# Table-mounted SCARA robot arm, four axes, 1,000 mm reach

**Who needs it**
- Builders of assembly and packing cells, who buy through dealers. The dealer's fitter installs and services it with hand tools.

**What it must do**
- Reach 1,000 mm, vertical stroke 200 mm, payload 10 kg rated and 20 kg at most.
- Take a further 250 N of downward pull at the tool with 20 kg on.
- Swing ±120° from straight ahead; fold the elbow 135° to either side; turn the tool 300° either way.
- Tool speed of 8 m/s at full reach with both arms turning, 1,000 mm/s vertically, 1,000°/s in rotation.
- Each axis alone is up to speed in 0.4 s, with 10 kg and a tool inertia of 0.4 kg m².
- Repeat within ±0.03 mm in the plane.
- Hold its load when power fails; let a person free the tool shaft by hand; know its position after a power cut.

**Where it works**
- Indoors, IP 20. Mains 230 V, 2,550 W for all motors together.
- Base, with its connections, within 300 × 500 mm. Nothing higher than 950 mm above the table. At most 65 kg.

**What it must fit**
- Table: four M14 on 220 × 230 mm.
- Tools: a 25 h7 shaft end with a flat, 35 mm free, bore at least 16 mm.
- Controller: a separate cabinet, one lead of 31 mm into the back of the base.
- User's services at the base and on the arm: 15-pin and 9-pin D-sub, air for 6 and 4 mm tube.

**Cost and making**
- A middle-priced product: cost matters, but not ahead of accuracy.
- 400 a year.
- The maker is a small machine builder. The budget covers one costly mould or die, and assembly is by hand.

**Design reasoning**

## What the loads ask

20 kg and 250 N give about 450 N at the tool; the tool shaft (the quill) adds 15 N. I estimate 14 kg for the inner arm and 22 kg for the outer arm with its drives. At full reach the swing joint J1 then carries 465 × 1.0 + 216 × 0.78 + 137 × 0.26 ≈ 670 N m of tilting. With the elbow square, the inner arm is twisted by 465 × 0.425 + 216 × 0.205 ≈ 240 N m.

## Where the motors and cables go

The links are 575 and 425 mm.

| Choice | Taken | Rejected, and why |
|---|---|---|
| J1, J2 reducers | Strain wave units with crossed roller bearings | Planetary: one arc minute of play is 0.29 mm at 1 m, against ±0.03 mm |
| Elbow motor | On the elbow axis, in the outer arm | In the base: lighter arm, but 575 mm of belt stretches in the elbow's drive |
| Cables | A conduit from base to outer arm, over the top | Through the joints: the motors stand on both axes and leave no bore for a 24.5 mm bundle |
| Lift and rotation | One ball screw spline shaft with two driven nuts | Separate screw: a second shaft, and a carriage whose height adds to the stroke |
| Upper nut's support | Plate on four posts | Cast tower: 224 mm tall, with two seats to bore in line deep inside |

The inner arm therefore holds nothing live.

The conduit's foot stands 202 mm behind J1. At the 134° stop it is 202 × sin 46° = 145 mm from the arm's centreline. The arm takes 104 of that and the fitting 31.5, so about 9 mm remains. More swing would push the foot further back.

## What each axis gives

| Axis | Need | Drive | Result |
|---|---|---|---|
| J1 | 10 + 1.5 + 22 × 0.78² + about 7 for inner arm and rotor ≈ 32 kg m² | 1 kW, 81:1; 3.18 × 81 × 0.7 = 180 N m, peak 540 | 295°/s in 0.31 s |
| J2 | about 5 kg m² | 750 W, 51:1; 85 N m, peak 255 | 525°/s in 0.18 s |
| J3 | 465 N | 400 W, belt 2:1, lead 25 mm; 1.27 × 2 × 2π / 0.025 × 0.85 = 540 N | 1,100 mm/s |
| J4 | 0.4 kg m² | 400 W, 7:1 gearbox and 60:28 belt; peak 36 N m | 1,200°/s in 0.23 s |

A 1:1 belt on J3 gives at most 319 N of rated force, which is too little. At 3:1 the motor would need 7,200 rpm for 1,000 mm/s. J4 without its gearbox has about 8 N m at peak and takes 1.0 s to the same 1,200°/s.

Turning the spline nut alone would screw the quill up or down, so the J3 motor turns with J4. Both at full speed ask 5,280 + 400 = 5,680 rpm of it.

The J3 brake holds 1.5 × 2 × 2π / 0.025 = 754 N, 1.6 times the load. J4 has a brake too.

The J4 belt pulls 36 / 0.0477 = 754 N at peak. Tensioned to 380 N a strand, it loads the gearbox shaft with 2 × 380 × cos 15° ≈ 730 N. The shaft is rated for 1,050 N at its middle; the belt sits 4.5 mm further out, which takes some of that margin.

## A short quill

Stops are clamped collars that meet polyurethane buffers. At the bottom of the stroke the upper collar dives about 70 mm into an open boss on the cover. Kept above the cover, it would make the 590 mm quill that much longer. A tube moulded inside the boss ends 2 mm above the J3 pulley and keeps fingers off the belt.

## Arms that twist little

The inner arm is a closed box, 78 mm deep with 5 mm walls. An open channel of the same walls would be many times softer in torsion. Two floor windows let the core out and are capped. At the first one, with the 121 mm cap seat taken out of the floor, I ≈ 1.7 × 10⁶ mm⁴. The moment there is about 500 N m and the stress 14 N/mm². That alone doesn't show the strength: the window's notch, the web on J1 and fatigue are still to be calculated.

## Materials and processes at 400 a year

| Pieces | Material, process | What it asks of the shape |
|---|---|---|
| Base, both arms | A356, sand cast, milled | Draft, fillets, 2 mm of stock on milled faces |
| Joint flanges, posts, lower nut cover | 6061-T6, turned | Pilots on one axis |
| Pulleys | 6061-T6, turned and hobbed | Teeth open at both ends; the small ones' flanges screwed on |
| Nut plate | 6061-T6, laser cut, then milled | Flat; seats from one side |
| Gearbox seat, conduit seats, socket well | 6061-T6, milled | Corners that a cutter reaches |
| J3 motor plate | S235, milled | Short threads in steel |
| End plates, caps, panels | 5052-H32, laser cut, some bent | One thickness; pressed-in nuts in the panels |
| Stop collars | 303 stainless, turned and slit | Clamp screw across the slit |
| Motor cover | ABS V0, moulded with one slide | 3 mm wall, draft |

The cover takes the one costly tool. Folded sheet can't give its curved roof, and thermoforming can't give its inner tube and bosses.

Bought are motors, reducers, gearbox, ball screw spline, belts, conduit fittings and connectors.

## Twelve lines in one conduit

The conduit carries three motor leads, three encoder leads, the brake supply, earth, two signal cables and two air tubes. It has 900 mm between its nuts; the longest span takes 882. Swivels at both ends let it turn. A clamp under the base's roof and two ties in the outer arm grip the lines. Between the grips they twist by at most 210° a metre, and I specify cable for 360°.

Four lithium cells keep the encoders' turn counts. A button on the arm frees both brakes. On the mains alone it would free nothing in a power cut, so the controller's cabinet must hold a 24 V battery of 1.2 Ah for it, which isn't in the model yet. The brakes draw 2 × 0.3 = 0.6 A, which gives 1.2 / 0.6 = 2 hours by the battery's rating, and at least one when it is drained this fast.

Relays in the controller short the windings of the J3 and J4 motors when power is off. They must also do so with the mains on and no torque from the drives; the model lacks that so far. A load can turn either motor; with both shorted it should sink slowly while the button is pressed.

## Assembly and service

1. Build both arm drives on the bench. Fit J1 to the base, then the inner arm, J2 and the outer arm.
2. Fit the J4 drive, lower the quill with its nuts, and tension the J4 belt from above.
3. Stand the posts, add the nut plate with the J3 drive, and tension its belt.
4. Fit the panels, tie the harness, and lower the cover.
5. Slide the conduit over the harness, clamp the harness with the arm straight ahead, plug in and close the base.

For service, the elbow swings back and the cover lifts off. A driver reaches the J4 belt's screws through holes in the nut plate. Cells and connectors come out on a shelf with the rear plate. The screws take hand tools; whether a fitter reaches them all is to be tried.

## Check against the brief

| Target | Verdict |
|---|---|
| Reach, stroke | Met: 575 + 425 mm; 155 down + 45 up |
| 20 kg and 250 N | J3 met: 540 N against 465. J1 bearing: 670 N m against some 850; J2 bearing: 240 N m; both to be confirmed by their supplier |
| Swing, tool turn | Met: ±132°, ±360° |
| Elbow 135° either side | **Missed** toward the back once J1 passes 90°: 107° at J1 = 120°. Straight ahead it is 152° |
| Speeds | To be tested: 5.15 × 1.0 + 9.16 × 0.425 = 9.0 m/s; 1,100 mm/s; 1,200°/s, if motors and reducers are rated for these speeds |
| 0.4 s to speed | 0.31 s at worst by estimate, if the reducers' supplier confirms peaks of 540 and 255 N m; to be tested |
| ±0.03 mm | To be tested |
| Load held, freed by hand, position kept | Held: met, 754 N against 465. Position: met, 4 × 2.6 Ah / 0.2 mA = 52,000 h. Freed by hand: met with mains on, **missed** in a power cut until the battery is added. A heavy load sinks while the button is pressed; how fast is to be tested with 20 kg before release |
| 230 V, 2,550 W | Met: 1,000 + 750 + 400 + 400 W |
| IP 20 | To be tested with a probe |
| Base 300 × 500 mm | 264 × 412 with gland. **Missed** with the lead: bent on the usual 4 diameters, it needs 4 × 31 + 31 = 155 mm more, and 88 are left. It needs an angled gland |
| Height 950 mm | Quill 835 at its top stop; the slack conduit's bow with J1 turned far round is to be tested |
| 65 kg | Budget 50, estimate by pieces about 56; to be weighed |
| Table, tool, lead, services | Met: M14 on 220 × 230 mm; 25 mm shaft with flat, 43 mm free, 18 mm bore; 32 mm gland; D-subs and air at both ends. The shaft's order must still name h7 |
| One costly tool | Met |
| Price | Not costed |

The missed fold is the price of the outside conduit: the controller must keep the quill out of a zone round it. Whether 107° will do at J1 = 120° is a question to the buyer, still unanswered; the full 135° would need hollow joints for the cables. The J1 and J2 end stops are meant for a stall or an overrun at set-up speed, not the arm at full speed; the drives must brake first. Their M8 screws have yet to be checked for a stall, 540 / 0.138 ≈ 3,900 N at J1. There is no lifting eye, so the folded arm is slung round its inner link and stays slung until bolted down.

## What can still strike, drop or trap someone

Four needs are missed: stops for full speed, safe lifting, a slowed fall with the mains on, and a shield at the quill. The model that follows has none of these changes yet, and each holds up its release:

- The J1 and J2 stops must be worked out anew for full speed, at J1 ½ × 32 × 5.15² ≈ 424 J with 10 kg, and 557 J with 20 kg. Longer buffers may use up the swing beyond the brief's.
- A bolted-on bracket must carry a lifting eye over the folded robot's centre of mass and lock both joints. That centre, the bracket's bolting points and its strength have to be worked out.
- The relays must short the J3 and J4 motors with the mains on too, or a heavy load can drop when the button is pressed.
- A hand can be caught where the quill's collars close on the boss and the nut cover. The cell's guards must keep people out; for work with the button pressed, these gaps need a shield, not yet designed.

design.py (build123d, millimetres) builds the pieces and their assembly, and ends with product, the parts list, where each made piece names the folder of its shop programs. Its other words: bodies: what moves as one, the first standing still; joins: how the copies of a body hold; joints: a tree, each at 0 in the pose drawn; stops: copies that meet at the end of a range; couples: gears, screws, belts and cables; cables: drawn only; order: each copy with the way it comes from, and how far; show: about six seconds of the product at work; stands: false if it is held, hung or bolted down; mounted: what a wall, door or bench holds; part_of: the larger machine; yearly: how many are made in a year; spec: the ratings, loads, sizes and flows of such a product; drives: what moves each axis; tools: tool points with their payload; unit: two parts of one bought reducer or screw. Part 1 of 4:

FILE: design.py
"""Four-axis SCARA robot: reach 1,000, stroke 200, payload 10 kg rated and 20 kg at most."""

import functools
import math

from build123d import *


# Axes. The base faces -Y, so the arm as drawn stands at J1 = +90 degrees.
INNER_LENGTH, OUTER_LENGTH = 575, 425
J1_POSE, J1_SWING, J1_STOP = 90, 132, 134
J2_SWING, J2_STOP = 152, 154
# The keep-out zone round conduit, base, gland and the controller's lead: J1 either way from straight ahead, and how far J2 may
# then fold toward the back and toward the front. The limits run straight from row to row
FOLD_LIMITS = [(20, J2_SWING, J2_SWING), (90, 135, J2_SWING), (100, 120, J2_SWING), (115, 110, J2_SWING), (J1_SWING, 100, 138)]
STROKE_UP, STROKE_DOWN, OVERTRAVEL = 45, 155, 3
INNER_LEVEL, OUTER_LEVEL = 234, 338  # the arms' undersides above the table

# Shop standards
PITCH = {3: 0.5, 4: 0.7, 5: 0.8, 6: 1, 8: 1.25, 14: 2}
CLEAR = {3: 3.4, 4: 4.5, 5: 5.5, 6: 6.6, 8: 9, 14: 15.5}
CAP_HEAD = {3: 5.5, 4: 7, 5: 8.5, 6: 10, 8: 13, 14: 21}  # ISO 4762
KEY_SIZE, SUNK_KEY_SIZE = {3: 2.5, 4: 3, 5: 4, 6: 5, 8: 6, 14: 12}, {4: 2.5, 5: 3, 8: 5}
PLAIN_WASHER = {5: (10, 5.3, 1), 6: (12, 6.4, 1.6), 8: (16, 8.4, 1.6)}  # ISO 7089, captive on their screws
COUNTERBORE, SUNK_HEAD = {4: 8, 5: 9.5, 6: 11, 8: 14}, {4: 5, 5: 6, 6: 6.5, 8: 8.5}
SINK = 2.24  # ISO 10642 head, in diameters
LEAD_IN, PILOT_PLAY, SPIGOT_PLAY, KEY_ROOM = 0.5, 0.04, 0.2, 0.3
EDGE_BREAK = 0.4  # on the castings' milled edges that a hand meets; plates and caps are tumbled
STOCK, WALL_DRAFT, POCKET_DRAFT, CAST_FILLET, SMALL_FILLET, SPOT_FACE = 2, 1, 2, 3, 2, 3
DOWEL, DOWEL_LENGTH = 6, 16
CORD, GROOVE_WIDTH, GROOVE_DEPTH = 2, 3, 1.5  # O-rings
STANDOFF_HOLE, STANDOFF_LENGTH, BOARD, BOARD_HOLE, BOARD_CORNER = 4.2, 10, 1.6, 3.2, 2
CLINCH_HOLE, CLINCH_BODY, CLINCH_SHANK = {3: 4.2, 4: 5.4}, {3: (6.3, 1.5), 4: (7.9, 2)}, 0.9  # self-clinching nuts
THREAD = {3: 7, 4: 9.5, 5: 11, 6: 13, 8: 18.5}  # depth of blind threads

# Base, from the table under J1
BASE_FRONT, BASE_BACK, BASE_HEIGHT = -119, 241, 196
WAIST, WAIST_TOP, FLARE_RADIUS, FLARE, BELLY_RADIUS, SHOULDER_RADIUS = 90, 55, 110, 32, 100, 12
BASE_WALL, BASE_FLOOR, BASE_ROOF, BASE_CORNER, BASE_RIB, BASE_BOSS = 5, 6, 13, 30, 8, 20
RAIL_EDGE, RAIL_SEAT, RAIL_TOP, RAIL_CORNER = 132, 95, 20, 8  # the seat takes an ISO 7089 M14 washer
RAIL_BREAK_FROM = RAIL_SEAT + 6  # where the chamfer round a rail's top runs out
TABLE_BOLTS = [(side * 110, y) for side in (-1, 1) for y in (-65, 165)]
TABLE_DOWELS = [(side * 110, y) for side in (-1, 1) for y in (-100, 128)]
JACK_HOLES = [(side * 110, 12) for side in (-1, 1)]
TABLE_DOWEL, JACK_HOLE = 8, 6
PLATE, PLATE_GAP = 3, 1
PLATE_SCREWS = [(0, 8)] + [(side * x, z) for side in (-1, 1) for x, z in ((85, 8), (89, 95), (108, 182))]
BASE_BORE, BASE_CORED_BORE = 130, 122
CONDUIT_Y, CONDUIT_WAY = 202, 46  # the inner arm stays 4 clear of the fitting when the J1 buffers are crushed flat
CONDUIT_SEAT, CONDUIT_SEAT_SCREWS, SEAT_CORNER = (80, 76, 22), (62, 58), 5

# The harness and its clamp under the base's roof
BUNDLE, WRAP, WRAP_LENGTH = 24.5, 29, 38  # the twelve lines packed tight, and the tape that is wound round them at each grip
CLAMP_HALF, CLAMP_COVER, CLAMP_SCREWS, CLAMP_HOLE = (59, 30, 21), (57, 30, 3), 40, 7  # DIN 3015-1, group 4
GRIP_BORE = 28  # clamp and ties squeeze the tape to this
CLAMP_BAR, CLAMP_BAR_THREAD = (CONDUIT_SEAT[0], CONDUIT_SEAT_SCREWS[1] - 2 * CLAMP_HALF[2], 40), 14

# Rear plate and the shelf behind it
GLAND_AT, GLAND_THREAD = (0, 82), 40
REAR_AIR = [(60, 116), (60, 90)]
REAR_SOCKETS = {15: (-58, 116), 9: (-58, 90)}
SHELF, SHELF_LEVEL, SHELF_WIDTH, SHELF_FRONT, SHELF_LIP = 2, 24, 148, 66, 46
SHELF_SCREWS = [(x, 37) for x in (-56, 56)]
POWER_AT, POWER_SIZE, POWER_SCREWS = (-38, 122), (48, 34, 44), 60
HOLDER_AT, HOLDER_SIZE, HOLDER_SCREWS, CELL_PITCH = (-38, 192), (64, 57, 13), 69, 15
BATTERY_BOARD_AT, BATTERY_BOARD, BOARD_MARGIN = (38, 126), (60, 100), 5
ENCODER_JACKS, SIGNAL_JACK, CELL_JACK = [(4, y) for y in (-34, -21, -8, 5)], (4, 24), (-20, 24)
SHELF_EARTH, BASE_EARTH, LUG_REACH, LUG_BARREL, JACK_HEIGHT = (24, 205), (-35, 45), 16, 5.5, 10

# Servo motors, from the flange face with the shaft along +Z
BIG_MOTOR = dict(frame=80, pilot=70, circle=90, screw=6, shaft=19, reach=40, key=(6, 23, 39), drum=44, sockets=(36, 54))
SMALL_MOTOR = dict(frame=60, pilot=50, circle=70, screw=5, shaft=14, reach=30, key=(5, 10, 28), drum=30, sockets=(62, 48))
HANGING_MOTOR = SMALL_MOTOR | dict(sockets=(48, 62))  # J3: the same motor with its leads toward the encoder
J1_STATOR, J2_STATOR, SMALL_STATOR, BRAKE_LENGTH, ENCODER_LENGTH = 116, 96, 68, 27, 24
MOTOR_FLANGE, MOTOR_PILOT, SOCKET_OUT, SOCKET_SPACING, PLUG_LENGTH = 7, 3, 8.5, 19, 32
GEARBOX = dict(body=70, pilot=52, circle=62, screw=5, shaft=16, reach=36, key=(5, 10, 34), gears=47, length=80, ratio=7)

# Hat-type strain wave units of size 40 and 32, from the flexspline's flange
J1_GEAR = dict(outside=170, fixed=158, race=146, spline=135, output=122, cup=101.6, bearing=34, height=53, screw=6, seals=(142, 106), ratio=81)
J2_GEAR = dict(outside=142, fixed=132, race=122, spline=110, output=100, cup=81.3, bearing=28, height=44, screw=5, seals=(118, 85), ratio=51)
FIXED_SCREWS, OUTPUT_SCREWS, HAT_FLANGE, RING_STEP = 12, 16, 4, 2
WASHER, WASHER_THICKNESS, WASHER_CIRCLE = 37, 4, 29

# Joint flanges, from the motor's face toward the reducer
GEAR_SEAT, FLANGE_RIM, MOTOR_THREAD, MOTOR_SEAL = 16, 29, 10.5, 74
J1_FLANGE, J1_FLANGE_HEIGHT, J1_NECK, J1_POCKET, J1_SPIGOT = 236, 16, 196, 114, 4
J1_BOLT_CIRCLE, J1_BOLT_ANGLES, J1_DOWEL = 216, (-25, 0, 25, 70, 90, 110, 155, 180, 205), (0, -90)
J1_MOTOR_LEVEL = BASE_HEIGHT + J1_FLANGE_HEIGHT / 2
J2_FLANGE, J2_RING, J2_RING_HEIGHT, J2_BOLT_CIRCLE, J2_BOLTS, J2_DOWEL = 160, 166, 3.5, 148, 8, (74, 0)
J2_MOTOR_LEVEL = 4  # above the outer arm's underside

# Stops
STOP_BUSH, STOP_BORE, STOP_BUSH_LENGTH, STOP_BUFFER, STOP_HEIGHT, BUFFER_SQUEEZE = 13, 8.5, 9, 18, 17, 1
STOP_BOSS = 26  # inside the inner arm
J1_STOP_RADIUS, J1_BLOCK, J1_BLOCK_END = 138, 15, 14
J1_STOP_ANGLE = J1_STOP + 2 * math.degrees(math.asin(STOP_BUFFER / 2 / J1_STOP_RADIUS)) - J1_POSE
J2_STOP_RADIUS, J2_BLOCK_START, J2_BLOCK, J2_BLOCK_SCREWS = 110, 89, (30, 20, 15), [(97, 0), (111, 0)]
J2_STOP_ANGLE = J2_STOP + math.degrees(math.asin((STOP_BUFFER + J2_BLOCK[1]) / 2 / J2_STOP_RADIUS))

# Inner arm, from its underside on J1
INNER_DEPTH, SHOULDER_END, ELBOW_END = 78, 109, 88
INNER_PLAN = [(0, 0, SHOULDER_END), (INNER_LENGTH, 0, ELBOW_END)]
BAND, BAND_FROM, BAND_TO, CAP = 66, 108, INNER_LENGTH - 58, 4
CAP_SEAM, CAP_CIRCLE, CAP_ANGLES = 108, 194, (30, 60, 120, 150, 210, 240, 300, 330)
INNER_WALL, WEB, GEAR_PILOT, GEAR_ROOM, GREASE_ROOM = 5, 14, 6, 8, 4
PORT, PORT_PITCH = 14, 1.5  # on each axis: for grease, and for the key that frees the motor from its wave generator
J1_RECESS, J1_HEAD_ROOM, J2_HEAD_ROOM = 188, 202, 136
J2_CAP, CORE_CAP, CORE_WINDOW, CORE_WINDOWS, CAP_RIM, CAP_SCREWS = 164, 120, 88, (220, 400), 7, 6
WINDOW_RIM = CORE_CAP + 2 * INNER_WALL  # a whole wall stands round the seat of a core cap
J1_WEB = J1_MOTOR_LEVEL + GEAR_SEAT + J1_GEAR["height"] - INNER_LEVEL
J2_WEB = OUTER_LEVEL + J2_MOTOR_LEVEL - GEAR_SEAT - J2_GEAR["height"] - INNER_LEVEL

# Outer arm and all that it carries, from its underside on J2
SKIRT_PLAN = [(0, 0, 96), (113, 0, 96), (446, -11, 61), (446, 11, 61), (113, 0, 96)]
OUTER_DEPTH, OUTER_INSET, OUTER_DRAFT, OUTER_BOSS, OUTER_BOSS_RADIUS, PAD, PADS_FROM = 80, 4.5, 2.5, 21, 86.8, 1, J2_BLOCK_START - 0.5
OUTER_WALL, OUTER_FLOOR, OUTER_RIB, RIB_HEIGHT = 5.5, 7, 5, 28
J2_FLOOR, J2_WAY, J2_WASHER_SEAT, ARM_EARTH = 18, 128, 13, (52, 52)
DECK, CHAMBER_HEIGHT, NUT_PAD, NUT_SCREW_SEAT = 48, 36, 90, 39.5
CHAMBER_PLAN = [(311, -40, 12), (OUTER_LENGTH, 0, 52), (311, 40, 12)]
BELT_COVER, BELT_COVER_RIM, BELT_COVER_NOSE = 3, 7, 59
BELT_COVER_SCREWS = [(x, side * y) for x, y in ((300, 59), (378, 58), (452, 51)) for side in (-1, 1)]
FRONT_POSTS, REAR_POSTS = [(386, side * 45) for side in (-1, 1)], [(192, side * 48) for side in (-1, 1)]
POST, POST_BORE, POST_PILOT, POST_PILOT_LENGTH, POST_SEAT_DEPTH, POST_BOSS, POST_THREAD = 22, 12, 16, 4, 5, 22, 20
NUT_PLATE_LEVEL, NUT_PLATE, NUT_PLATE_NOSE, NUT_REGISTER, NUT_WAY, WINDOW = 224, 12, 46, 2, 56, (218, 362, 33, 5)
NUT_PLATE_TOP = NUT_PLATE_LEVEL + NUT_PLATE
TOE_SCREWS = [(174, y) for _, y in REAR_POSTS]  # hold the user panel on the nut plate

# Ball screw spline 2525 and its stops
QUILL, QUILL_BORE, QUILL_LENGTH, QUILL_TIP, QUILL_LEAD, QUILL_PLAIN, BALL = 25, 18, 590, -141, 25, 45, 4
SPLINE_GROOVES, TOOL_FLAT = (45, 135, 225, 315), (1, 8, 30)
NUT_BODY, NUT_FLANGE, NUT_CIRCLE, NUT_END, NUT_TAIL, NUT_PULLEY_CIRCLE, NUT_SCREWS = 66, 86, 75, 52, 43, 44, 6
SPLINE_NUT = dict(flange=7, ring=-18, face=-26, tail=45)  # from the face that sits on the deck
SCREW_NUT = dict(flange=8, ring=25, face=-22, tail=41)  # from the face under the nut plate, downward
COLLAR, COLLAR_HEIGHT, LOWER_COLLAR, COLLAR_SLIT, COLLAR_SCREW, COLLAR_SEAT = 52, 15, 43, 1.5, 18.5, 7
SNAP_WIRE, SNAP_FROM_END, SNAP_GAP, SNAP_PLAY = 2, 3, 3, 0.1  # DIN 7993 ring for a shaft of 25, sunk in the upper collar
QUILL_BUFFER, QUILL_BUFFER_HEIGHT, QUILL_WAY, BUFFER_SEAT, BUFFER_RECESS = 50, 6, 28, 50.4, 2
UPPER_STOP = QUILL_TIP + QUILL_LENGTH - COLLAR_HEIGHT - STROKE_DOWN - OVERTRAVEL
LOWER_STOP = QUILL_TIP + LOWER_COLLAR + COLLAR_HEIGHT + STROKE_UP + OVERTRAVEL
NUT_COVER_OUTSIDE = [(35, -44), (35.5, -22), (37.5, -21.5), (38, -11), (40, -9), (40, 0)]
NUT_COVER_BORE, NUT_COVER_WEB, NUT_COVER_CIRCLE = 56, 4, 68

# AT5 belt drives
BELT_PITCH, BELT_BACK, PITCH_LINE = 5, 1.5, 0.61
BELT_TOOTH, TOOTH_TIP, TOOTH_FLANK = 1.2, 2.5, 25
GROOVE_PLAY, GROOVE_EDGE = 0.02, 0.3  # AT5 zero-backlash grooves: the belt's tooth bears on the floor and on both flanks
MODULE = BELT_PITCH / math.pi
J3_DRIVE = dict(small=21, large=42, length=500, width=20)
J4_DRIVE = dict(small=28, large=60, length=420, width=25)
DRIVE_FROM, BELT_ROOM, SET_SCREW_ANGLES, SET_SCREW_LENGTH = 9, 1, (0, 90), 5
PULLEY_FLANGE, FLANGE_BORE, FLANGE_THICKNESS, FLANGE_CIRCLE, FLANGE_NOTCH = 50, 17, 2, 24, (10.5, 6)
J3_PULLEY_HUB, J3_PULLEY_WEB = 5, 8
J4_PULLEY_WIDTH, J4_PULLEY_FACE, J4_PULLEY_HUB, J4_PULLEY_WEB, J4_PULLEY_ROOM = 28, 17.5, 5, 5.5, 70
SLIDE_BODY, SLIDE_CORNER, SLIDE_SCREWS, SLIDE_TRAVEL = (72, 98), 8, (52, 83), 3
SLIDE_TAIL, LUG_FROM, LUG, LUG_DROP, JACK_FACE, JACK_LEVEL, JACK_LENGTH, MOTOR_PLATE = 24, 54, 8, 12, 46, -6, 20, 6
SEAT_BODY, SEAT_PLATE, SEAT_DROP, SEAT_FLOOR, SEAT_SPIGOT, SEAT_POCKET, SEAT_REGISTER, SEAT_WAY = (84, 98), 8, 13, 6, 78, 71, 3.5, 40
WEDGE, WEDGE_BEVEL, WEDGE_GAP, WEDGE_Y, WEDGE_PAD = 8, 4, 6, -22, 20  # an upright countersunk screw whose cone pushes the gearbox seat back
J4_FACE = DECK - SEAT_DROP + SEAT_FLOOR


def belt_centres(drive):
    """From the small pulley to the large one, on a belt of that pitch length."""
    run = (drive["length"] - BELT_PITCH * (drive["large"] + drive["small"]) / 2) / 4
    return run + math.sqrt(run**2 - (MODULE * (drive["large"] - drive["small"])) ** 2 / 8)


J3_MOTOR_X, J4_MOTOR_X = OUTER_LENGTH - belt_centres(J3_DRIVE), OUTER_LENGTH - belt_centres(J4_DRIVE)
WEDGE_SPOT = (J4_MOTOR_X + SEAT_BODY[0] / 2 + WEDGE_GAP, WEDGE_Y)
WEDGE_TOP = DECK + SEAT_PLATE - WEDGE_BEVEL + SINK * WEDGE / 2 - WEDGE_GAP
SCREW_NUT_LEVEL = NUT_PLATE_LEVEL + NUT_REGISTER
J3_PULLEY_FACE = SCREW_NUT_LEVEL - SCREW_NUT["face"]
J3_PULLEY_TOP = UPPER_STOP - QUILL_BUFFER_HEIGHT + BUFFER_RECESS - J3_PULLEY_FACE

# Motor cover
HOOD_PLAN = [(0, 0, 96), (108, -86, 10), (143, -87, -10), (445, -10, 49.5), (445, 10, 49.5), (143, 87, -10), (108, 86, 10)]
SKIRT_BOTTOM, LEDGE, COVER_TOP, ROOF_FROM, ROOF_RADIUS, ROOF_EDGE, LEDGE_EDGE = 72, 123, 348, 178, 480, 7, 2
COVER_WALL, COVER_DRAFT = 3, 0.6
THIN_WALL = 0.8  # of the wall, at the sides of grooves and recess, so that no lump forms where they meet the skin
COVER_FILLET, ROOT_FILLET = COVER_WALL / 2, 1  # in the corners between walls, and at the roots of bosses and tubes
BOSS_FOOT, BOSS_STEP, BOSS_TOP, BOSS_BLEND = (44.5, 230), (37.5, 324), 33.5, 5
SCREW_GROOVE, GROOVE_FLOOR, GROOVE_INSET, SIDE_GROOVE_X, NOSE_GROOVE_ANGLE = 9.2, 84, 8.3, 182, 50
GUARD_WALL, GUARD_DRAFT, GUARD_GAP = 2.2, 1.5, 2  # a tube inside the boss that reaches down to the J3 pulley
REAR_FACE, REAR_RECESS, REAR_SLOT, SLOT_END, POCKET_END, POCKET_CORNER = -74, 51, 35.5, 136, 148, 9
REAR_SCREWS = [(side * 44.5, rise) for side in (-1, 1) for rise in (14, 70, 156, 242)]
TOP_SCREWS = [(x, side * y) for x, y in ((-56, 45), (144.5, 25)) for side in (-1, 1)]  # on the ledge round the panels

# Panels, elbow and conduit
PANEL, PANEL_TOP, PANEL_JOINT, PANEL_LEG, PANEL_TOE, USER_PANEL_WIDTH = 3, 334, 8, 160, 182, 116
FOOT_WIDTH, FOOT_SCREWS = 68, [(-84, 0), (-82, -19), (-82, 19)]
ELBOW_X, ELBOW_SEAT, ELBOW_SEAT_SCREWS = -21, (94, 70, COVER_TOP - PANEL_TOP), (74, 54)
CONDUIT, CONDUIT_THREAD, CONDUIT_PITCH, CONDUIT_NUT, FITTING_BORE = 54.5, 50, 1.5, 67, 41
ELBOW_TUBE, ELBOW_RISE, ELBOW_RADIUS, ELBOW_REACH, FITTING_HEIGHT, CONDUIT_GRIP, ARCH_RADIUS = 49, 8, 42, 92, 39, 24, 260
ARCH_BOW = 125  # forward, over the inner arm, which gives the conduit 900 between its nuts; the longest span, arm ahead and J2 folded, takes 882 on bends of three diameters
PANEL_THREAD, PANEL_HOLE, WINDOW_CORNER, LAMP_AT, BUTTON_AT, USER_AIR = 12, 12.3, 2, (98, 22), (128, -10), [(98, 0), (98, -22)]
WELL_X, WELL, WELL_WALL, WELL_FLOOR, WELL_CORNER = 56, (56, 62, 46), 3, 2, 14  # sinks the user's plugs under the elbow's sweep
WELL_SCREWS, USER_SOCKETS = (47, 53), {15: (-11, 0), 9: (11, 0)}  # from the middle of the well
SOCKET_SCREWS, SOCKET_SHELL, SOCKET_BODY, SOCKET_FLANGE = {15: 33.3, 9: 25}, 8, 12, 1  # D-sub, IEC 60807
SOCKET_BACK, SOCKET_WINDOW, SOCKET_HOLE = {15: (27.5, 10.7), 9: (19.3, 10.7)}, {15: (28.8, 11.4), 9: (20.5, 11.4)}, 3.2  # rear shell and panel cut-out of DA-15 and DE-9
LOCK_THREAD, LOCK_PITCH, LOCK_HEXAGON, LOCK_HEIGHT, LOCK_STUD, LOCK_NUT = 2.85, 0.635, 4.75, 5, 8, 1.6  # D-sub screw locks, 4-40 UNC
JUNCTION_BOARD, JUNCTION_LEVEL, PANEL_EARTH = (72, 52), 278, (-48, 266)
BRACKET, BRACKET_FOOT, TONGUE, TONGUE_X, TONGUE_NECK = 3, (16, 70), 24, 1, 16
TONGUE_END, TIE_LEVELS, TIE_BAND = 210, (219, 239), (4.8, 1.2)
CONTROL_JACK, LAMP_JACK, BUTTON_JACK, BRAKE_JACKS = (-14, -14), (-14, 16), (10, 16), [(5, -14), (19, -14)]

UP, DOWN, FLIP = (Align.CENTER, Align.CENTER, Align.MIN), (Align.CENTER, Align.CENTER, Align.MAX), Rot(180, 0, 0)
CUT = Mode.SUBTRACT


# Geometry that the pieces share


def slope(degrees):
    return math.tan(math.radians(degrees))


def polar(radius, degrees, x=0, y=0):
    return x + radius * math.cos(math.radians(degrees)), y + radius * math.sin(math.radians(degrees))


def bolt_circle(count, diameter, x=0):
    """Evenly spaced points, the first half a step off the X axis."""
    return [polar(diameter / 2, (k + 0.5) * 360 / count, x) for k in range(count)]


def corners(size, x=0, y=0):
    return [(x + u * size[0] / 2, y + v * size[1] / 2) for u in (-1, 1) for v in (-1, 1)]


def above(z, points):
    """Places for holes and screws that enter a face from above."""
    return [Pos(x, y, z) for x, y in points]


def below(z, points):
    return [Pos(x, y, z) * FLIP for x, y in points]


def runs(circles):
    """The straight runs of a string laid anticlockwise round circles (x, y, radius); a negative radius is a hollow corner."""
    lines = []
    for (ax, ay, ar), (bx, by, br) in zip(circles, circles[1:] + circles[:1]):
        out = math.degrees(math.atan2(by - ay, bx - ax) - math.acos((ar - br) / math.hypot(bx - ax, by - ay)))
        lines.append((polar(ar, out, ax, ay), polar(br, out, bx, by)))
    return lines


def outline(circles, inset=0, z=0):
    """The face inside that string, at height z."""
    lines, edges = runs([(x, y, r - inset) for x, y, r in circles]), []
    for (a, b), (c, _) in zip(lines, lines[1:] + lines[:1]):
        edges += [Edge.make_line(a, b), Edge.make_tangent_arc(b, Vector(b) - Vector(a), c)]
    return Pos(0, 0, z) * Face(Wire(edges))


def box_plan(x0, x1, half_width, radius):
    y = half_width - radius
    return [(x0 + radius, -y, radius), (x1 - radius, -y, radius), (x1 - radius, y, radius), (x0 + radius, y, radius)]


def section(points):
    """The half section (radius, z) of a round piece."""
    return Face(Wire.make_polygon([(r, 0, z) for r, z in points]))


def disc(diameter, z0, z1, mode=Mode.ADD, at=(0, 0)):
    with Locations((*at, min(z0, z1))):
        Cylinder(diameter / 2, abs(z1 - z0), align=UP, mode=mode)


def hexagon(across_flats, z0, z1, mode=Mode.ADD):
    extrude(Face(Wire.make_polygon([(*polar(across_flats / math.sqrt(3), 60 * k), z0) for k in range(6)])), z1 - z0, mode=mode)


def drafted(diameter, small_end, wide_end, mode=Mode.ADD, at=(0, 0)):
    """A cast boss or pocket that has this diameter at its small end."""
    length = abs(wide_end - small_end)
    with Locations(Pos(*at, small_end) * (FLIP if wide_end < small_end else Rot())):
        Cone(diameter / 2, diameter / 2 + length * slope(POCKET_DRAFT), length, align=UP, mode=mode)


def seat(diameter, depth):
    """A bore with a lead-in, into the face at the present place."""
    r = diameter / 2
    add(Solid.revolve(section([(0, 0), (0, -depth), (r, -depth), (r, -LEAD_IN), (r + LEAD_IN, 0)]), 360, Axis.Z), mode=CUT)


def tapped(size, depth=None):
    """A blind thread, drilled two pitches deeper."""
    depth = depth or THREAD[size]
    Cylinder(size / 2, depth, align=DOWN, mode=CUT)
    Cylinder(tap_drill(size) / 2, depth + 2 * PITCH[size], align=DOWN, mode=CUT)


def tap_drill(size):
    return round(size - PITCH[size] + 0.01, 1)


def bored(diameter, depth):
    Cylinder(diameter / 2, depth, align=DOWN, mode=CUT)


def countersunk(size, depth):
    bored(CLEAR[size], depth)
    Cone(size / 2, SINK * size / 2, (SINK - 1) * size / 2, align=DOWN, mode=CUT)


def seal_groove(bore):
    """For an O-ring of that bore, in the face at the present place."""
    inner = bore / 2 + (CORD - GROOVE_WIDTH) / 2
    cut = section([(inner, 0), (inner, -GROOVE_DEPTH), (inner + GROOVE_WIDTH, -GROOVE_DEPTH), (inner + GROOVE_WIDTH, 0)])
    add(Solid.revolve(cut, 360, Axis.Z), mode=CUT)


def face_off(z, way):
    """Takes the machining stock off above (1) or below (-1) a level."""
    split(bisect_by=Plane.XY.offset(z), keep=Keep.BOTTOM if way > 0 else Keep.TOP)


def level_edges(part, z):
    return part.edges().filter_by(Plane.XY).filter_by_position(Axis.Z, z - 0.01, z + 0.01)


def strip(points, thickness):
    """The edge of a sheet whose middle runs through points (x, z), bent on one thickness."""
    with BuildSketch(Plane.XZ) as edge:
        with BuildLine():
            FilletPolyline(points, radius=1.5 * thickness)
        trace(line_width=thickness)
    return edge.sketch


def board_holes(size):
    return corners([s - 2 * BOARD_MARGIN for s in size])


# Base

J1_BOLT_SPOTS = [polar(J1_BOLT_CIRCLE / 2, angle) for angle in J1_BOLT_ANGLES]
J1_STOP_SPOTS = [polar(J1_STOP_RADIUS, angle) for angle in (J1_STOP_ANGLE, 180 - J1_STOP_ANGLE)]
ROOF_THREADS = {16: [(x, y) for x, y in J1_BOLT_SPOTS if abs(x) > 100], 22: [(x, y) for x, y in J1_BOLT_SPOTS + J1_STOP_SPOTS if abs(x) < 100]}  # blind in the shoulders, else through
CONDUIT_SEAT_SPOTS = corners(CONDUIT_SEAT_SCREWS, y=CONDUIT_Y)
CLAMP_BAR_SPOTS, CONDUIT_SEAT_THREADS = CONDUIT_SEAT_SPOTS[::2], CONDUIT_SEAT_SPOTS[1::2]  # the seat's front screws pass through the roof
BASE_RIBS = [(x, z) for x, z in PLATE_SCREWS if x == 0 or z > BASE_HEIGHT - BASE_CORNER]
BASE_BOSSES = [(x, z) for x, z in PLATE_SCREWS if WAIST_TOP < z < BASE_HEIGHT - BASE_CORNER]
FRONT_END = Plane((0, BASE_FRONT, 0), x_dir=(1, 0, 0), z_dir=(0, -1, 0))
BACK_END = Plane((0, BASE_BACK, 0), x_dir=(-1, 0, 0), z_dir=(0, 1, 0))


def base_section(bottom, top, corner, inset=0):
    """The vase-shaped section: an upright waist that flares into a round belly."""
    with BuildSketch() as vase:
        with BuildLine():
            waist = Polyline((0, bottom), (WAIST - inset, bottom), (WAIST - inset, WAIST_TOP))
            flare = JernArc(waist @ 1, (0, 1), FLARE_RADIUS + inset, -FLARE)
            belly = JernArc(flare @ 1, flare % 1, BELLY_RADIUS - inset, 2 * FLARE)
            Polyline(belly @ 1, (0, (belly @ 1).Y), (0, bottom))
        make_face()
        mirror(about=Plane.YZ)
        Rectangle(4 * WAIST, 2 * top, mode=Mode.INTERSECT)
        fillet(vase.vertices().group_by(Axis.Y)[-1], corner)
    return vase.sketch


def base_pattern():
    """The base's outside as cast, with stock on the top, the sole, the rails and both ends; parted at x = 0."""
    lean, pad = slope(WALL_DRAFT), WAIST + SHOULDER_RADIUS
    rail = [(0, -STOCK - RAIL_EDGE * lean), (RAIL_EDGE, -STOCK), (RAIL_EDGE, RAIL_TOP + STOCK), (0, RAIL_TOP + STOCK + RAIL_EDGE * lean)]
    top = [(0, BASE_HEIGHT - STOCK), (pad + 4 * STOCK, BASE_HEIGHT - STOCK), (pad, BASE_HEIGHT + STOCK), (0, BASE_HEIGHT + STOCK + pad * lean)]
    ends = [(BASE_FRONT - STOCK, -1), (BASE_BACK + STOCK, 1)]
    with BuildPart() as base:
        with BuildSketch(FRONT_END.offset(4 * STOCK)) as end:
            Polygon(*rail, align=None)
            Polygon(*top, align=None)
            mirror(about=Plane.YZ)
            add(base_section(0, BASE_HEIGHT, SHOULDER_RADIUS))
            fillet([v for v in end.vertices() if abs(abs(v.X) - WAIST) < 0.01 and v.Y < WAIST_TOP - 1], 2 * CAST_FILLET)
        extrude(amount=BASE_FRONT - BASE_BACK - 8 * STOCK)
        with BuildSketch():
            wide = RAIL_EDGE + STOCK
            Polygon(*[(-way * x, y + way * (wide - abs(x)) * lean) for y, way in ends for x in (-wide, 0, wide)], align=None)
        extrude(amount=2 * BASE_HEIGHT, both=True, mode=Mode.INTERSECT)
    return base.part


def base_room(ribs):
    """The section of the room in the base, with a rib at each of these places."""
    with BuildSketch() as room:
        add(base_section(BASE_FLOOR, BASE_HEIGHT - BASE_ROOF, BASE_CORNER, BASE_WALL))
        fillet(room.vertices().group_by(Axis.Y)[0], 2 * BASE_RIB)
        smooth = room.vertices()
        with Locations(ribs):
            Circle(BASE_RIB, mode=CUT)
        fillet([v for v in room.vertices() if all(v.distance_to(old) > 0.01 for old in smooth)], CAST_FILLET)
    return room.sketch


def base_core(prints):
    """The room in the base. The plates' screws go into ribs along floor and shoulders, and into short bosses on the thin side walls."""
    with BuildPart() as boss:
        disc(2 * BASE_RIB, -BASE_BOSS, prints + 1)
        fillet(level_edges(boss.part, -BASE_BOSS), 2 * CAST_FILLET)
    with BuildPart() as core:
        extrude(FRONT_END.offset(prints) * base_room(BASE_RIBS), BASE_BACK - BASE_FRONT + 2 * prints, dir=(0, 1, 0))
        with Locations([end.location * Pos(x, z) * Rot(0, 0, 180 * (x < 0)) for end in (FRONT_END, BACK_END) for x, z in BASE_BOSSES]):
            add(boss.part, mode=CUT)
        fillet(core.edges(Select.NEW).filter_by_position(Axis.Y, BASE_FRONT - prints + 1, BASE_BACK + prints - 1), CAST_FILLET)
        disc(BASE_CORED_BORE, BASE_HEIGHT - BASE_ROOF - 1, BASE_HEIGHT + prints)
    return core.part


def base_plan():
    return outline(box_plan(BASE_FRONT, BASE_BACK, RAIL_EDGE + 0.1, RAIL_CORNER)).rotate(Axis.Z, 90)


def make_base():
    with BuildPart() as base:
        add(base_pattern())
        add(base_core(BASE_ROOF), mode=CUT)
        extrude(base_plan(), BASE_HEIGHT, mode=Mode.INTERSECT)
        with Locations([(side * (RAIL_SEAT + RAIL_EDGE / 2), (BASE_FRONT + BASE_BACK) / 2, RAIL_TOP) for side in (-1, 1)]):
            Box(RAIL_EDGE, BASE_BACK - BASE_FRONT, 4 * STOCK, align=UP, mode=CUT)
        with BuildPart(mode=CUT):
            extrude(base_plan().translate((0, 0, RAIL_TOP - EDGE_BREAK)), 1)
            extrude(base_plan().translate((0, 0, RAIL_TOP - EDGE_BREAK)), 1, taper=45, mode=CUT)
            Box(2 * RAIL_BREAK_FROM, 3 * BASE_BACK, BASE_HEIGHT, mode=CUT)
        for diameter, spots in ((CLEAR[14], TABLE_BOLTS), (TABLE_DOWEL, TABLE_DOWELS), (JACK_HOLE, JACK_HOLES)):
            with Locations(above(RAIL_TOP, spots)):
                bored(diameter, RAIL_TOP)
        with Locations((0, 0, BASE_HEIGHT)):
            seat(BASE_BORE, BASE_ROOF + 1)
            with Locations((0, CONDUIT_Y)):
                seat(CONDUIT_WAY, BASE_ROOF + 1)
            for depth, spots in ROOF_THREADS.items():
                with Locations(spots):
                    tapped(8, depth)
            with Locations(CONDUIT_SEAT_THREADS):
                tapped(5, BASE_ROOF + 2)
            with Locations(CLAMP_BAR_SPOTS):
                bored(CLEAR[5], BASE_ROOF + 1)
            with Locations(J1_DOWEL):
                bored(DOWEL, BASE_ROOF + 1)
        with Locations(below(0, [BASE_EARTH])):
            bored(4, BASE_FLOOR + 1)
        with Locations([end.location * Pos(x, z) for end in (FRONT_END, BACK_END) for x, z in PLATE_SCREWS]):
            tapped(5)
    return base.part


def end_plate_outline():
    with BuildSketch() as plate:
        add(base_section(PLATE_GAP, BASE_HEIGHT, SHOULDER_RADIUS))
        fillet(plate.vertices().group_by(Axis.Y)[0], PLATE)
        with Locations(PLATE_SCREWS):
            Circle(CLEAR[5] / 2, mode=CUT)
    return plate.sketch


def socket_screws(sockets, turned=False):
    spans = [(x, y, side * SOCKET_SCREWS[pins] / 2) for pins, (x, y) in sockets.items() for side in (-1, 1)]
    return [(x, y + span) if turned else (x + span, y) for x, y, span in spans]


def socket_cutout(pins):
    """The standard window, which runs out into the holes for the screw locks."""
    with BuildSketch() as cutout:
        RectangleRounded(*SOCKET_WINDOW[pins], WINDOW_CORNER)
        SlotCenterToCenter(SOCKET_SCREWS[pins], SOCKET_HOLE)
    return cutout.sketch


def make_front_plate():
    with BuildPart() as plate:
        extrude(end_plate_outline(), PLATE)
    return plate.part


def make_rear_plate():
    with BuildPart() as plate:
        with BuildSketch():
            add(end_plate_outline())
            for diameter, spots in ((GLAND_THREAD + 0.5, [GLAND_AT]), (PANEL_HOLE, REAR_AIR), (CLEAR[4], SHELF_SCREWS)):
                with Locations(spots):
                    Circle(diameter / 2, mode=CUT)
            for pins, spot in REAR_SOCKETS.items():
                with Locations(spot):
                    add(socket_cutout(pins), mode=CUT)
        extrude(amount=PLATE)
    return plate.part


SHELF_LINE = [(SHELF_FRONT, SHELF_LEVEL - SHELF / 2), (BASE_BACK - SHELF / 2, SHELF_LEVEL - SHELF / 2), (BASE_BACK - SHELF / 2, SHELF_LIP)]
POWER_SPOTS = [(POWER_AT[0] + side * POWER_SCREWS / 2, POWER_AT[1]) for side in (-1, 1)]
HOLDER_SPOTS = [(HOLDER_AT[0], HOLDER_AT[1] + side * HOLDER_SCREWS / 2) for side in (-1, 1)]
BATTERY_BOARD_SPOTS = [(BATTERY_BOARD_AT[0] + x, BATTERY_BOARD_AT[1] + y) for x, y in board_holes(BATTERY_BOARD)]


def make_shelf():
    """Carries the cells, the battery board and the power connector; it comes out with the rear plate."""
    with BuildPart() as shelf:
        extrude(strip(SHELF_LINE, SHELF).rotate(Axis.Z, 90), SHELF_WIDTH / 2, both=True)
        for diameter, spots in ((CLINCH_HOLE[4], [*POWER_SPOTS, SHELF_EARTH]), (CLINCH_HOLE[3], HOLDER_SPOTS), (STANDOFF_HOLE, BATTERY_BOARD_SPOTS)):
            with Locations(above(SHELF_LEVEL, spots)):
                bored(diameter, SHELF)
        with Locations([BACK_END.location * Pos(x, z) for x, z in SHELF_SCREWS]):
            bored(CLINCH_HOLE[4], SHELF)
    return shelf.part


def bare_board(size):
    with BuildPart() as board:
        with BuildSketch():
            RectangleRounded(*size, BOARD_CORNER)
            with Locations(board_holes(size)):
                Circle(BOARD_HOLE / 2, mode=CUT)
        extrude(amount=BOARD)
    return board.part


def make_battery_board():
    return bare_board(BATTERY_BOARD)


def make_junction_board():
    return bare_board(JUNCTION_BOARD)


def threaded_seat(size, screws, screw):
    """A block with the M50 x 1.5 thread of a conduit fitting."""
    with BuildPart() as block:
        with BuildSketch():
            RectangleRounded(*size[:2], SEAT_CORNER)
            Circle(CONDUIT_THREAD / 2, mode=CUT)
        extrude(amount=size[2])
        with Locations(above(size[2], corners(screws))):
            CounterBoreHole(CLEAR[screw] / 2, COUNTERBORE[screw] / 2, SUNK_HEAD[screw])
    return block.part


def make_conduit_seat():
    return threaded_seat(CONDUIT_SEAT, CONDUIT_SEAT_SCREWS, 5)


def make_elbow_seat():
    return threaded_seat(ELBOW_SEAT, ELBOW_SEAT_SCREWS, 4)


CLAMP_SPOTS, CLAMP_DROP = [(side * CLAMP_SCREWS / 2, 0) for side in (-1, 1)], CLAMP_BAR[2] - CLAMP_HALF[1] / 2
BAR_TOP_THREADS = above(0, [(x, 0) for x, _ in CLAMP_BAR_SPOTS])
BAR_CLAMP_THREADS = [Pos(x, CLAMP_BAR[1] / 2, -CLAMP_DROP) * Rot(-90, 0, 0) for x, _ in CLAMP_SPOTS]


def make_clamp_bar():
    """Hangs under the roof on the conduit seat's front screws, and carries the harness clamp."""
    with BuildPart() as bar:
        Box(*CLAMP_BAR, align=DOWN)
        with Locations(BAR_TOP_THREADS):
            tapped(5, CLAMP_BAR_THREAD)
        with Locations(BAR_CLAMP_THREADS):
            bored(6, CLAMP_BAR[1])
    return bar.part


def clamp_plate(size):
    with BuildPart() as plate:
        with BuildSketch():
            RectangleRounded(*size[:2], 3)
            with Locations(CLAMP_SPOTS):
                Circle(CLAMP_HOLE / 2, mode=CUT)
        extrude(amount=size[2])
    return plate.part


def make_harness_clamp():
    """Bought; one of two like halves, from the face where they meet."""
    with BuildPart() as half:
        add(clamp_plate(CLAMP_HALF))
        with BuildSketch(Plane.XZ):
            Circle(GRIP_BORE / 2)
        extrude(amount=CLAMP_HALF[1], both=True, mode=CUT)
        chamfer(half.edges().filter_by(Plane.XZ).filter_by(GeomType.CIRCLE), 2 * LEAD_IN)
    return half.part


def make_clamp_cover():
    return clamp_plate(CLAMP_COVER)


def make_j1_stop_block():
    """A crescent behind the J1 flange that carries both stop bolts."""
    (x, y), back = J1_STOP_SPOTS[0], J1_STOP_RADIUS - J1_BLOCK_END
    with BuildPart() as block:
        with BuildSketch() as crescent:
            add(outline([(x, y, J1_BLOCK_END), (x / 2, back, J1_BLOCK_END), (-x / 2, back, J1_BLOCK_END), (-x, y, J1_BLOCK_END)]))
            Circle(J1_FLANGE / 2 + 2, mode=CUT)
            fillet([v for v in crescent.vertices() if abs(math.hypot(v.X, v.Y) - J1_FLANGE / 2 - 2) < 0.01], 5)
            with Locations(J1_STOP_SPOTS):
                Circle(CLEAR[8] / 2, mode=CUT)
        extrude(amount=J1_BLOCK)
    return block.part


def make_stop_bush():
    with BuildPart() as bush:
        disc(STOP_BUSH, 0, STOP_BUSH_LENGTH)
        Hole(STOP_BORE / 2)
    return bush.part


def make_stop_buffer():
    with BuildPart() as buffer:
        disc(STOP_BUFFER, 0, STOP_HEIGHT)
        Hole((STOP_BUSH - BUFFER_SQUEEZE) / 2)
    return buffer.part


# Joint flanges


def flange_bore(gear):
    """The inside of a joint flange: the motor's pilot, then the reducer's seat."""
    motor, outside = BIG_MOTOR["pilot"] / 2, gear["outside"] / 2
    return [(outside + LEAD_IN, FLANGE_RIM), (outside, FLANGE_RIM - LEAD_IN), (outside, GEAR_SEAT), (motor, GEAR_SEAT), (motor, LEAD_IN), (motor + LEAD_IN, 0)]


def drive_holes(gear):
    with Locations(below(0, bolt_circle(4, BIG_MOTOR["circle"]))):
        tapped(BIG_MOTOR["screw"], MOTOR_THREAD)
    with Locations(FLIP):
        seal_groove(MOTOR_SEAL)
    with Locations((0, 0, GEAR_SEAT)):
        seal_groove(gear["seals"][0])


def j1_flange_outside():
    sole, top, spigot = -J1_FLANGE_HEIGHT / 2, J1_FLANGE_HEIGHT / 2, (BASE_BORE - SPIGOT_PLAY) / 2
    tip, rim, neck = sole - J1_SPIGOT, J1_FLANGE / 2, J1_NECK / 2
    return [(spigot - LEAD_IN, tip), (spigot, tip + LEAD_IN), (spigot, sole), (rim, sole), (rim, top - 1), (rim - 1, top), (neck, top), (neck, FLANGE_RIM)]


def j2_flange_outside():
    body, lip = (J2_FLANGE - SPIGOT_PLAY) / 2, FLANGE_RIM - J2_RING_HEIGHT
    return [(body - LEAD_IN, 0), (body, LEAD_IN), (body, lip), (J2_RING / 2, lip), (J2_RING / 2, FLANGE_RIM)]


def make_j1_flange():
    sole, top = -J1_FLANGE_HEIGHT / 2, J1_FLANGE_HEIGHT / 2
    with BuildPart() as flange:
        revolve(section(flange_bore(J1_GEAR) + [(J1_POCKET / 2, 0), (J1_POCKET / 2, sole - J1_SPIGOT)] + j1_flange_outside()), Axis.Z)
        drive_holes(J1_GEAR)
        with Locations(above(GEAR_SEAT, bolt_circle(FIXED_SCREWS, J1_GEAR["fixed"]))):
            tapped(J1_GEAR["screw"])
        with Locations(above(top, J1_BOLT_SPOTS)):
            bored(CLEAR[8], J1_FLANGE_HEIGHT)
            bored(COUNTERBORE[8], SUNK_HEAD[8])
        with Locations(below(sole, [J1_DOWEL])):
            bored(DOWEL + PILOT_PLAY, DOWEL_LENGTH / 2)
    return flange.part


def make_j2_flange():
    with BuildPart() as flange:
        revolve(section(flange_bore(J2_GEAR) + j2_flange_outside()), Axis.Z)
        drive_holes(J2_GEAR)
        with Locations(above(GEAR_SEAT, bolt_circle(FIXED_SCREWS, J2_GEAR["fixed"]))):
            bored(J2_GEAR["screw"], GEAR_SEAT)
        with Locations(below(0, bolt_circle(J2_BOLTS, J2_BOLT_CIRCLE))):
            tapped(6)
        with Locations(below(0, [J2_DOWEL])):
            bored(DOWEL + PILOT_PLAY, DOWEL_LENGTH / 2)
    return flange.part


def make_wave_washer():
    with BuildPart() as washer:
        with BuildSketch():
            Circle(WASHER / 2)
            Circle(CLEAR[6] / 2, mode=CUT)
            with Locations(bolt_circle(3, WASHER_CIRCLE)):
                Circle(CLEAR[3] / 2, mode=CUT)
        extrude(amount=WASHER_THICKNESS)
    return washer.part


# Inner arm

J1_CAP_SPOTS = [polar(CAP_CIRCLE / 2, angle) for angle in CAP_ANGLES]
J2_STOP_SPOTS = [polar(J2_STOP_RADIUS, side * J2_STOP_ANGLE, INNER_LENGTH) for side in (-1, 1)]
BOTTOM_CAPS = [(INNER_LENGTH, J2_CAP), *[(x, CORE_CAP) for x in CORE_WINDOWS]]
CAP_PLAY, PORTS = 0.6, above(J1_WEB + WEB, [(0, 0)]) + below(J2_WEB - WEB, [(INNER_LENGTH, 0)])


def cap_spots(diameter, x=0):
    return bolt_circle(CAP_SCREWS, diameter - 2 * CAP_RIM, x)


def ledge_plan(side):
    """The step along an upper edge of the inner arm; it runs out at 45 degrees at both ends."""
    out = SHOULDER_END + 10 - BAND
    points = [(BAND_FROM, BAND), (BAND_TO, BAND), (BAND_TO + out, BAND + out), (BAND_FROM - out, BAND + out)]
    return Face(Wire.make_polygon([(x, side * y, INNER_DEPTH - CAP) for x, y in points[::side]]))


def cast_pocket(diameter, floor, mouth, x=0, bosses=()):
    """A round pocket with draft and a filleted floor; bosses for screws stand out from its wall."""
    with BuildPart() as pocket:
        drafted(diameter, floor, mouth, at=(x, 0))
        fillet(level_edges(pocket.part, floor), CAST_FILLET)
        for u, v in bosses:
            extrude(outline([(u, v, CAP_RIM - 1), (1.1 * u, 1.1 * v, 2 * CAP_RIM)], z=mouth), floor - mouth - 1, taper=-POCKET_DRAFT, mode=CUT)
    return pocket.part


def underside_pockets():
    """The recess for the J1 reducer and the room for the heads of the J2 screws."""
    with BuildPart() as recess:
        add(cast_pocket(J1_RECESS, J1_WEB - GEAR_PILOT, -STOCK))
        drafted(J1_GEAR["cup"] - 4, J1_WEB + GREASE_ROOM, J1_WEB - GEAR_PILOT - 1)
    return [recess.part, cast_pocket(J2_HEAD_ROOM - 2, J2_WEB - WEB - STOCK, -STOCK, INNER_LENGTH)]


@functools.cache
def inner_arm_pattern():
    """The inner arm's outside as cast, with stock on both faces and both webs; parted at its underside."""
    bottom, top = -STOCK, INNER_DEPTH + STOCK
    with BuildPart() as arm:
        extrude(outline(INNER_PLAN, -INNER_DEPTH / 2 * slope(WALL_DRAFT), bottom), top - bottom, taper=WALL_DRAFT)
        for side in (-1, 1):
            extrude(ledge_plan(side), 2 * CAP, taper=-20, mode=CUT)
        fillet([edge for edge in level_edges(arm.part, INNER_DEPTH - CAP) if abs(abs(edge.center().Y) - BAND) < 0.01], SMALL_FILLET)
        add(underside_pockets(), mode=CUT)
        add(cast_pocket(J1_HEAD_ROOM - 2, J1_WEB + WEB + STOCK, top, bosses=J1_CAP_SPOTS), mode=CUT)
        add(cast_pocket(J2_GEAR["outside"], J2_WEB + GEAR_PILOT + STOCK, top, INNER_LENGTH), mode=CUT)
        drafted(J2_GEAR["cup"] - 4, J2_WEB - GREASE_ROOM, J2_WEB + GEAR_PILOT + STOCK + 1, CUT, (INNER_LENGTH, 0))
    return arm.part


def inner_arm_core(prints):
    """The room between the two joints, with a print in each window of the floor."""
    with BuildPart() as core:
        with BuildSketch(Plane.XY.offset(INNER_WALL)) as plan:
            add(outline(INNER_PLAN, INNER_WALL - 0.6))
            for x, _, radius in INNER_PLAN:
                with Locations((x, 0)):
                    Circle(radius, mode=CUT)
            fillet([v for v in plan.vertices() if abs(v.Y) > 1], 10)
        extrude(amount=INNER_DEPTH - CAP - 2 * INNER_WALL, taper=WALL_DRAFT)
        fillet(core.edges().filter_by(Plane.XY), CAST_FILLET + 1)
        extrude(outline(box_plan(BAND_FROM + 14, INNER_LENGTH - ELBOW_END - 36, BAND - INNER_WALL, 15), z=INNER_DEPTH - INNER_WALL), -CAP, taper=-20)
        fillet(level_edges(core.part, INNER_DEPTH - INNER_WALL), CAST_FILLET)
        extrude(outline([(SHOULDER_END - 10, 0, 12), (J1_STOP_RADIUS, 0, 11)]), STOP_BOSS, taper=POCKET_DRAFT, mode=CUT)
        for x, y in J2_STOP_SPOTS:
            extrude(outline([(x, y, 11), (x + 30, y * 0.8, 12)], z=INNER_DEPTH), -STOP_BOSS, taper=POCKET_DRAFT, mode=CUT)
        for x in CORE_WINDOWS:
            drafted(WINDOW_RIM, CAP + 8, 0, CUT, (x, 0))
            fillet(core.edges(Select.NEW).filter_by(GeomType.CIRCLE), CAST_FILLET)
            drafted(CORE_WINDOW - 2 * prints * slope(POCKET_DRAFT), -prints, CAP + 9, at=(x, 0))
    return core.part


def output_pilot(gear):
    """Milled, and so wider than a turned seat; the unit's own bearing keeps its rings in line."""
    return gear["spline"] + SPIGOT_PLAY - PILOT_PLAY


def washer_face(gear):
    return gear["output"] + PLAIN_WASHER[gear["screw"]][0] + 2

def output_seat(gear):
    """The pilot, seal groove, port and screw holes for a circular spline, at the face that it bears on."""
    with Locations((0, 0, GEAR_PILOT)):
        seat(output_pilot(gear), GEAR_PILOT)
    seal_groove(gear["seals"][1])
    bored(PORT, WEB)
    disc(washer_face(gear), -WEB - SPOT_FACE, -WEB, CUT)
    with Locations(bolt_circle(OUTPUT_SCREWS, gear["output"])):
        bored(CLEAR[gear["screw"]], WEB)


def make_inner_arm():
    with BuildPart() as arm:
        add(inner_arm_pattern())
        add(inner_arm_core(2 * STOCK), mode=CUT)
        face_off(0, -1)
        face_off(INNER_DEPTH, 1)
        with Locations((CAP_SEAM, 0, INNER_DEPTH - CAP)):
            Box(3 * SHOULDER_END, 3 * SHOULDER_END, CAP, align=(Align.MAX, Align.CENTER, Align.MIN), mode=CUT)
        disc(J2_GEAR["outside"] + GEAR_ROOM, J2_WEB + GEAR_PILOT, INNER_DEPTH, CUT, (INNER_LENGTH, 0))
        with Locations(below(J1_WEB, [(0, 0)])):
            output_seat(J1_GEAR)
        with Locations((INNER_LENGTH, 0, J2_WEB)):
            output_seat(J2_GEAR)
        with Locations(above(INNER_DEPTH - CAP, J1_CAP_SPOTS)):
            tapped(4)
        for x, diameter in BOTTOM_CAPS:
            disc(diameter + CAP_PLAY, 0, CAP, CUT, (x, 0))
            with Locations(below(CAP, cap_spots(diameter, x))):
                tapped(4)
        with Locations(above(INNER_DEPTH, J2_STOP_SPOTS) + below(0, [(J1_STOP_RADIUS, 0)])):
            tapped(8)
    return arm.part


def make_j1_cap():
    with BuildPart() as cap:
        with BuildSketch():
            add(outline(INNER_PLAN, (INNER_DEPTH / 2 - CAP / 2) * slope(WALL_DRAFT)))
            with Locations((CAP_SEAM - CAP_PLAY / 2, 0)):
                Rectangle(3 * SHOULDER_END, 3 * SHOULDER_END, align=(Align.MAX, Align.CENTER), mode=Mode.INTERSECT)
            for side in (-1, 1):
                add(Pos(0, 0, CAP - INNER_DEPTH) * ledge_plan(side), mode=CUT)
        extrude(amount=CAP)
        with Locations(above(CAP, J1_CAP_SPOTS)):
            countersunk(4, CAP)
    return cap.part


def round_cap(diameter):
    with BuildPart() as cap:
        disc(diameter, 0, CAP)
        with Locations(above(CAP, cap_spots(diameter))):
            countersunk(4, CAP)
    return cap.part


def make_j2_cap():
    return round_cap(J2_CAP)


def make_core_cap():
    return round_cap(CORE_CAP)


# Outer arm


def cover_screws():
    """The four screws in the skirt's grooves, each with the way that its groove opens."""
    a, b = map(Vector, runs([(x, y, r - GROOVE_INSET) for x, y, r in SKIRT_PLAN])[3])
    side, (x, y, r) = a + (b - a) * ((SIDE_GROOVE_X - a.X) / (b.X - a.X)), SKIRT_PLAN[3]
    half = [(side.X, side.Y, 90), (*polar(r - GROOVE_INSET, NOSE_GROOVE_ANGLE, x, y), NOSE_GROOVE_ANGLE)]
    return [(x, way * y, way * angle) for x, y, angle in half for way in (-1, 1)]


COVER_SPOTS = [(x, y) for x, y, _ in cover_screws()]
BELT_COVER_PLAN = [(*BELT_COVER_SCREWS[0], BELT_COVER_RIM), (*BELT_COVER_SCREWS[2], BELT_COVER_RIM), (*BELT_COVER_SCREWS[4], BELT_COVER_RIM), (OUTER_LENGTH, 0, BELT_COVER_NOSE)]
BELT_COVER_PLAN += [(x, -y, r) for x, y, r in BELT_COVER_PLAN[2::-1]]
SEAT_REACH = SEAT_BODY[0] / 2 + SLIDE_TRAVEL + 1
SEAT_PAD_PLAN = box_plan(J4_MOTOR_X - SEAT_REACH - 14, J4_MOTOR_X + SEAT_REACH, SEAT_BODY[1] / 2 + 2, 10)
SEAT_WINDOW_PLAN = [(J4_MOTOR_X + way * SLIDE_TRAVEL, 0, SEAT_SPIGOT / 2 + 0.5) for way in (-1, 1)]
POSTS, NUT_SPOTS, J4_SLIDE_SPOTS = REAR_POSTS + FRONT_POSTS, bolt_circle(NUT_SCREWS, NUT_CIRCLE, OUTER_LENGTH), corners(SLIDE_SCREWS, J4_MOTOR_X)


@functools.cache
def outer_arm_room():
    """The core that stands in the tray, between its ribs and bosses."""
    top, deck_from, wide = OUTER_DEPTH + STOCK, J4_MOTOR_X - SEAT_REACH - 1, SKIRT_PLAN[0][2]
    with BuildPart() as room:
        extrude(outline(SKIRT_PLAN, OUTER_INSET + OUTER_WALL, top), OUTER_FLOOR - top, taper=OUTER_DRAFT)
        fillet(level_edges(room.part, OUTER_FLOOR), CAST_FILLET + 1)
        extrude(outline([(0, 0, wide), (30, -wide, 10), (0, 0, J2_FLANGE / 2 + 8), (30, wide, 10)], z=J2_FLOOR + STOCK), -J2_FLOOR, taper=-POCKET_DRAFT, mode=CUT)
        extrude(outline(box_plan(deck_from, 2 * OUTER_LENGTH, 2 * wide, 5), z=DECK + STOCK), -DECK, taper=-POCKET_DRAFT, mode=CUT)
        extrude(outline(box_plan(J2_WAY / 2, J2_BLOCK_START + J2_BLOCK[0] + 2, J2_BLOCK[1] / 2, 8), z=J2_FLOOR + STOCK), -J2_FLOOR, taper=-POCKET_DRAFT, mode=CUT)
        ribs = [((J2_FLANGE / 2 - 8, y), (deck_from + 10, y)) for _, y in REAR_POSTS] + [tuple(REAR_POSTS)]
        for a, b in ribs:
            extrude(outline([(*a, OUTER_RIB / 2), (*b, OUTER_RIB / 2)], z=RIB_HEIGHT), -RIB_HEIGHT, taper=-POCKET_DRAFT, mode=CUT)
        for (x, y), wall_x in zip(POSTS, [SIDE_GROOVE_X - 4] * 2 + [x for x, _ in FRONT_POSTS]):
            drafted(POST_BOSS, top, 0, CUT, (x, y))
            extrude(outline([(x, y, OUTER_RIB / 2), (wall_x, math.copysign(wide, y), OUTER_RIB / 2)], z=top), -top, taper=-POCKET_DRAFT, mode=CUT)
        for x, y, angle in cover_screws():
            extrude(outline([(x, y, 8), (*polar(10, angle, x, y), 12)], z=top), -top, taper=-POCKET_DRAFT, mode=CUT)
        extrude(outline(box_plan(-2 * wide, FOOT_SCREWS[1][0] + 4.5, FOOT_SCREWS[2][1] + 5, 5), z=top), -top, taper=-WALL_DRAFT, mode=CUT)
        for level in (J2_FLOOR + STOCK, DECK + STOCK):
            fillet([edge for face in room.faces().filter_by(Plane.XY) if abs(face.center().Z - level) < 0.01 for edge in face.edges()], SMALL_FILLET)
    return room.part


@functools.cache
def outer_arm_pattern():
    """The outer arm as cast, with stock on the rim, the boss, the deck and the pads; parted at its rim."""
    top, foot = OUTER_DEPTH + STOCK, -OUTER_BOSS - STOCK
    with BuildPart() as arm:
        extrude(outline(SKIRT_PLAN, OUTER_INSET, top), PAD - top, taper=OUTER_DRAFT)
        drafted(2 * OUTER_BOSS_RADIUS, foot, PAD)
        extrude(outline(BELT_COVER_PLAN, z=-STOCK), STOCK + PAD, taper=-POCKET_DRAFT)
        extrude(outline(box_plan(J2_FLANGE / 2, J2_BLOCK_START + J2_BLOCK[0] + 1, J2_BLOCK[1] / 2 + 1, 3), z=-STOCK), STOCK + PAD, taper=-POCKET_DRAFT)
        add(outer_arm_room(), mode=CUT)
        add(cast_pocket(J2_FLANGE - 3 * STOCK, J2_MOTOR_LEVEL - STOCK, foot), mode=CUT)
        drafted(J2_WAY - 3 * STOCK, J2_FLOOR + SPOT_FACE, 0, CUT)
        with BuildPart(mode=CUT) as chamber:
            extrude(outline(CHAMBER_PLAN, z=-STOCK), CHAMBER_HEIGHT + STOCK, taper=POCKET_DRAFT)
            fillet(level_edges(chamber.part, CHAMBER_HEIGHT), CAST_FILLET)
    return arm.part
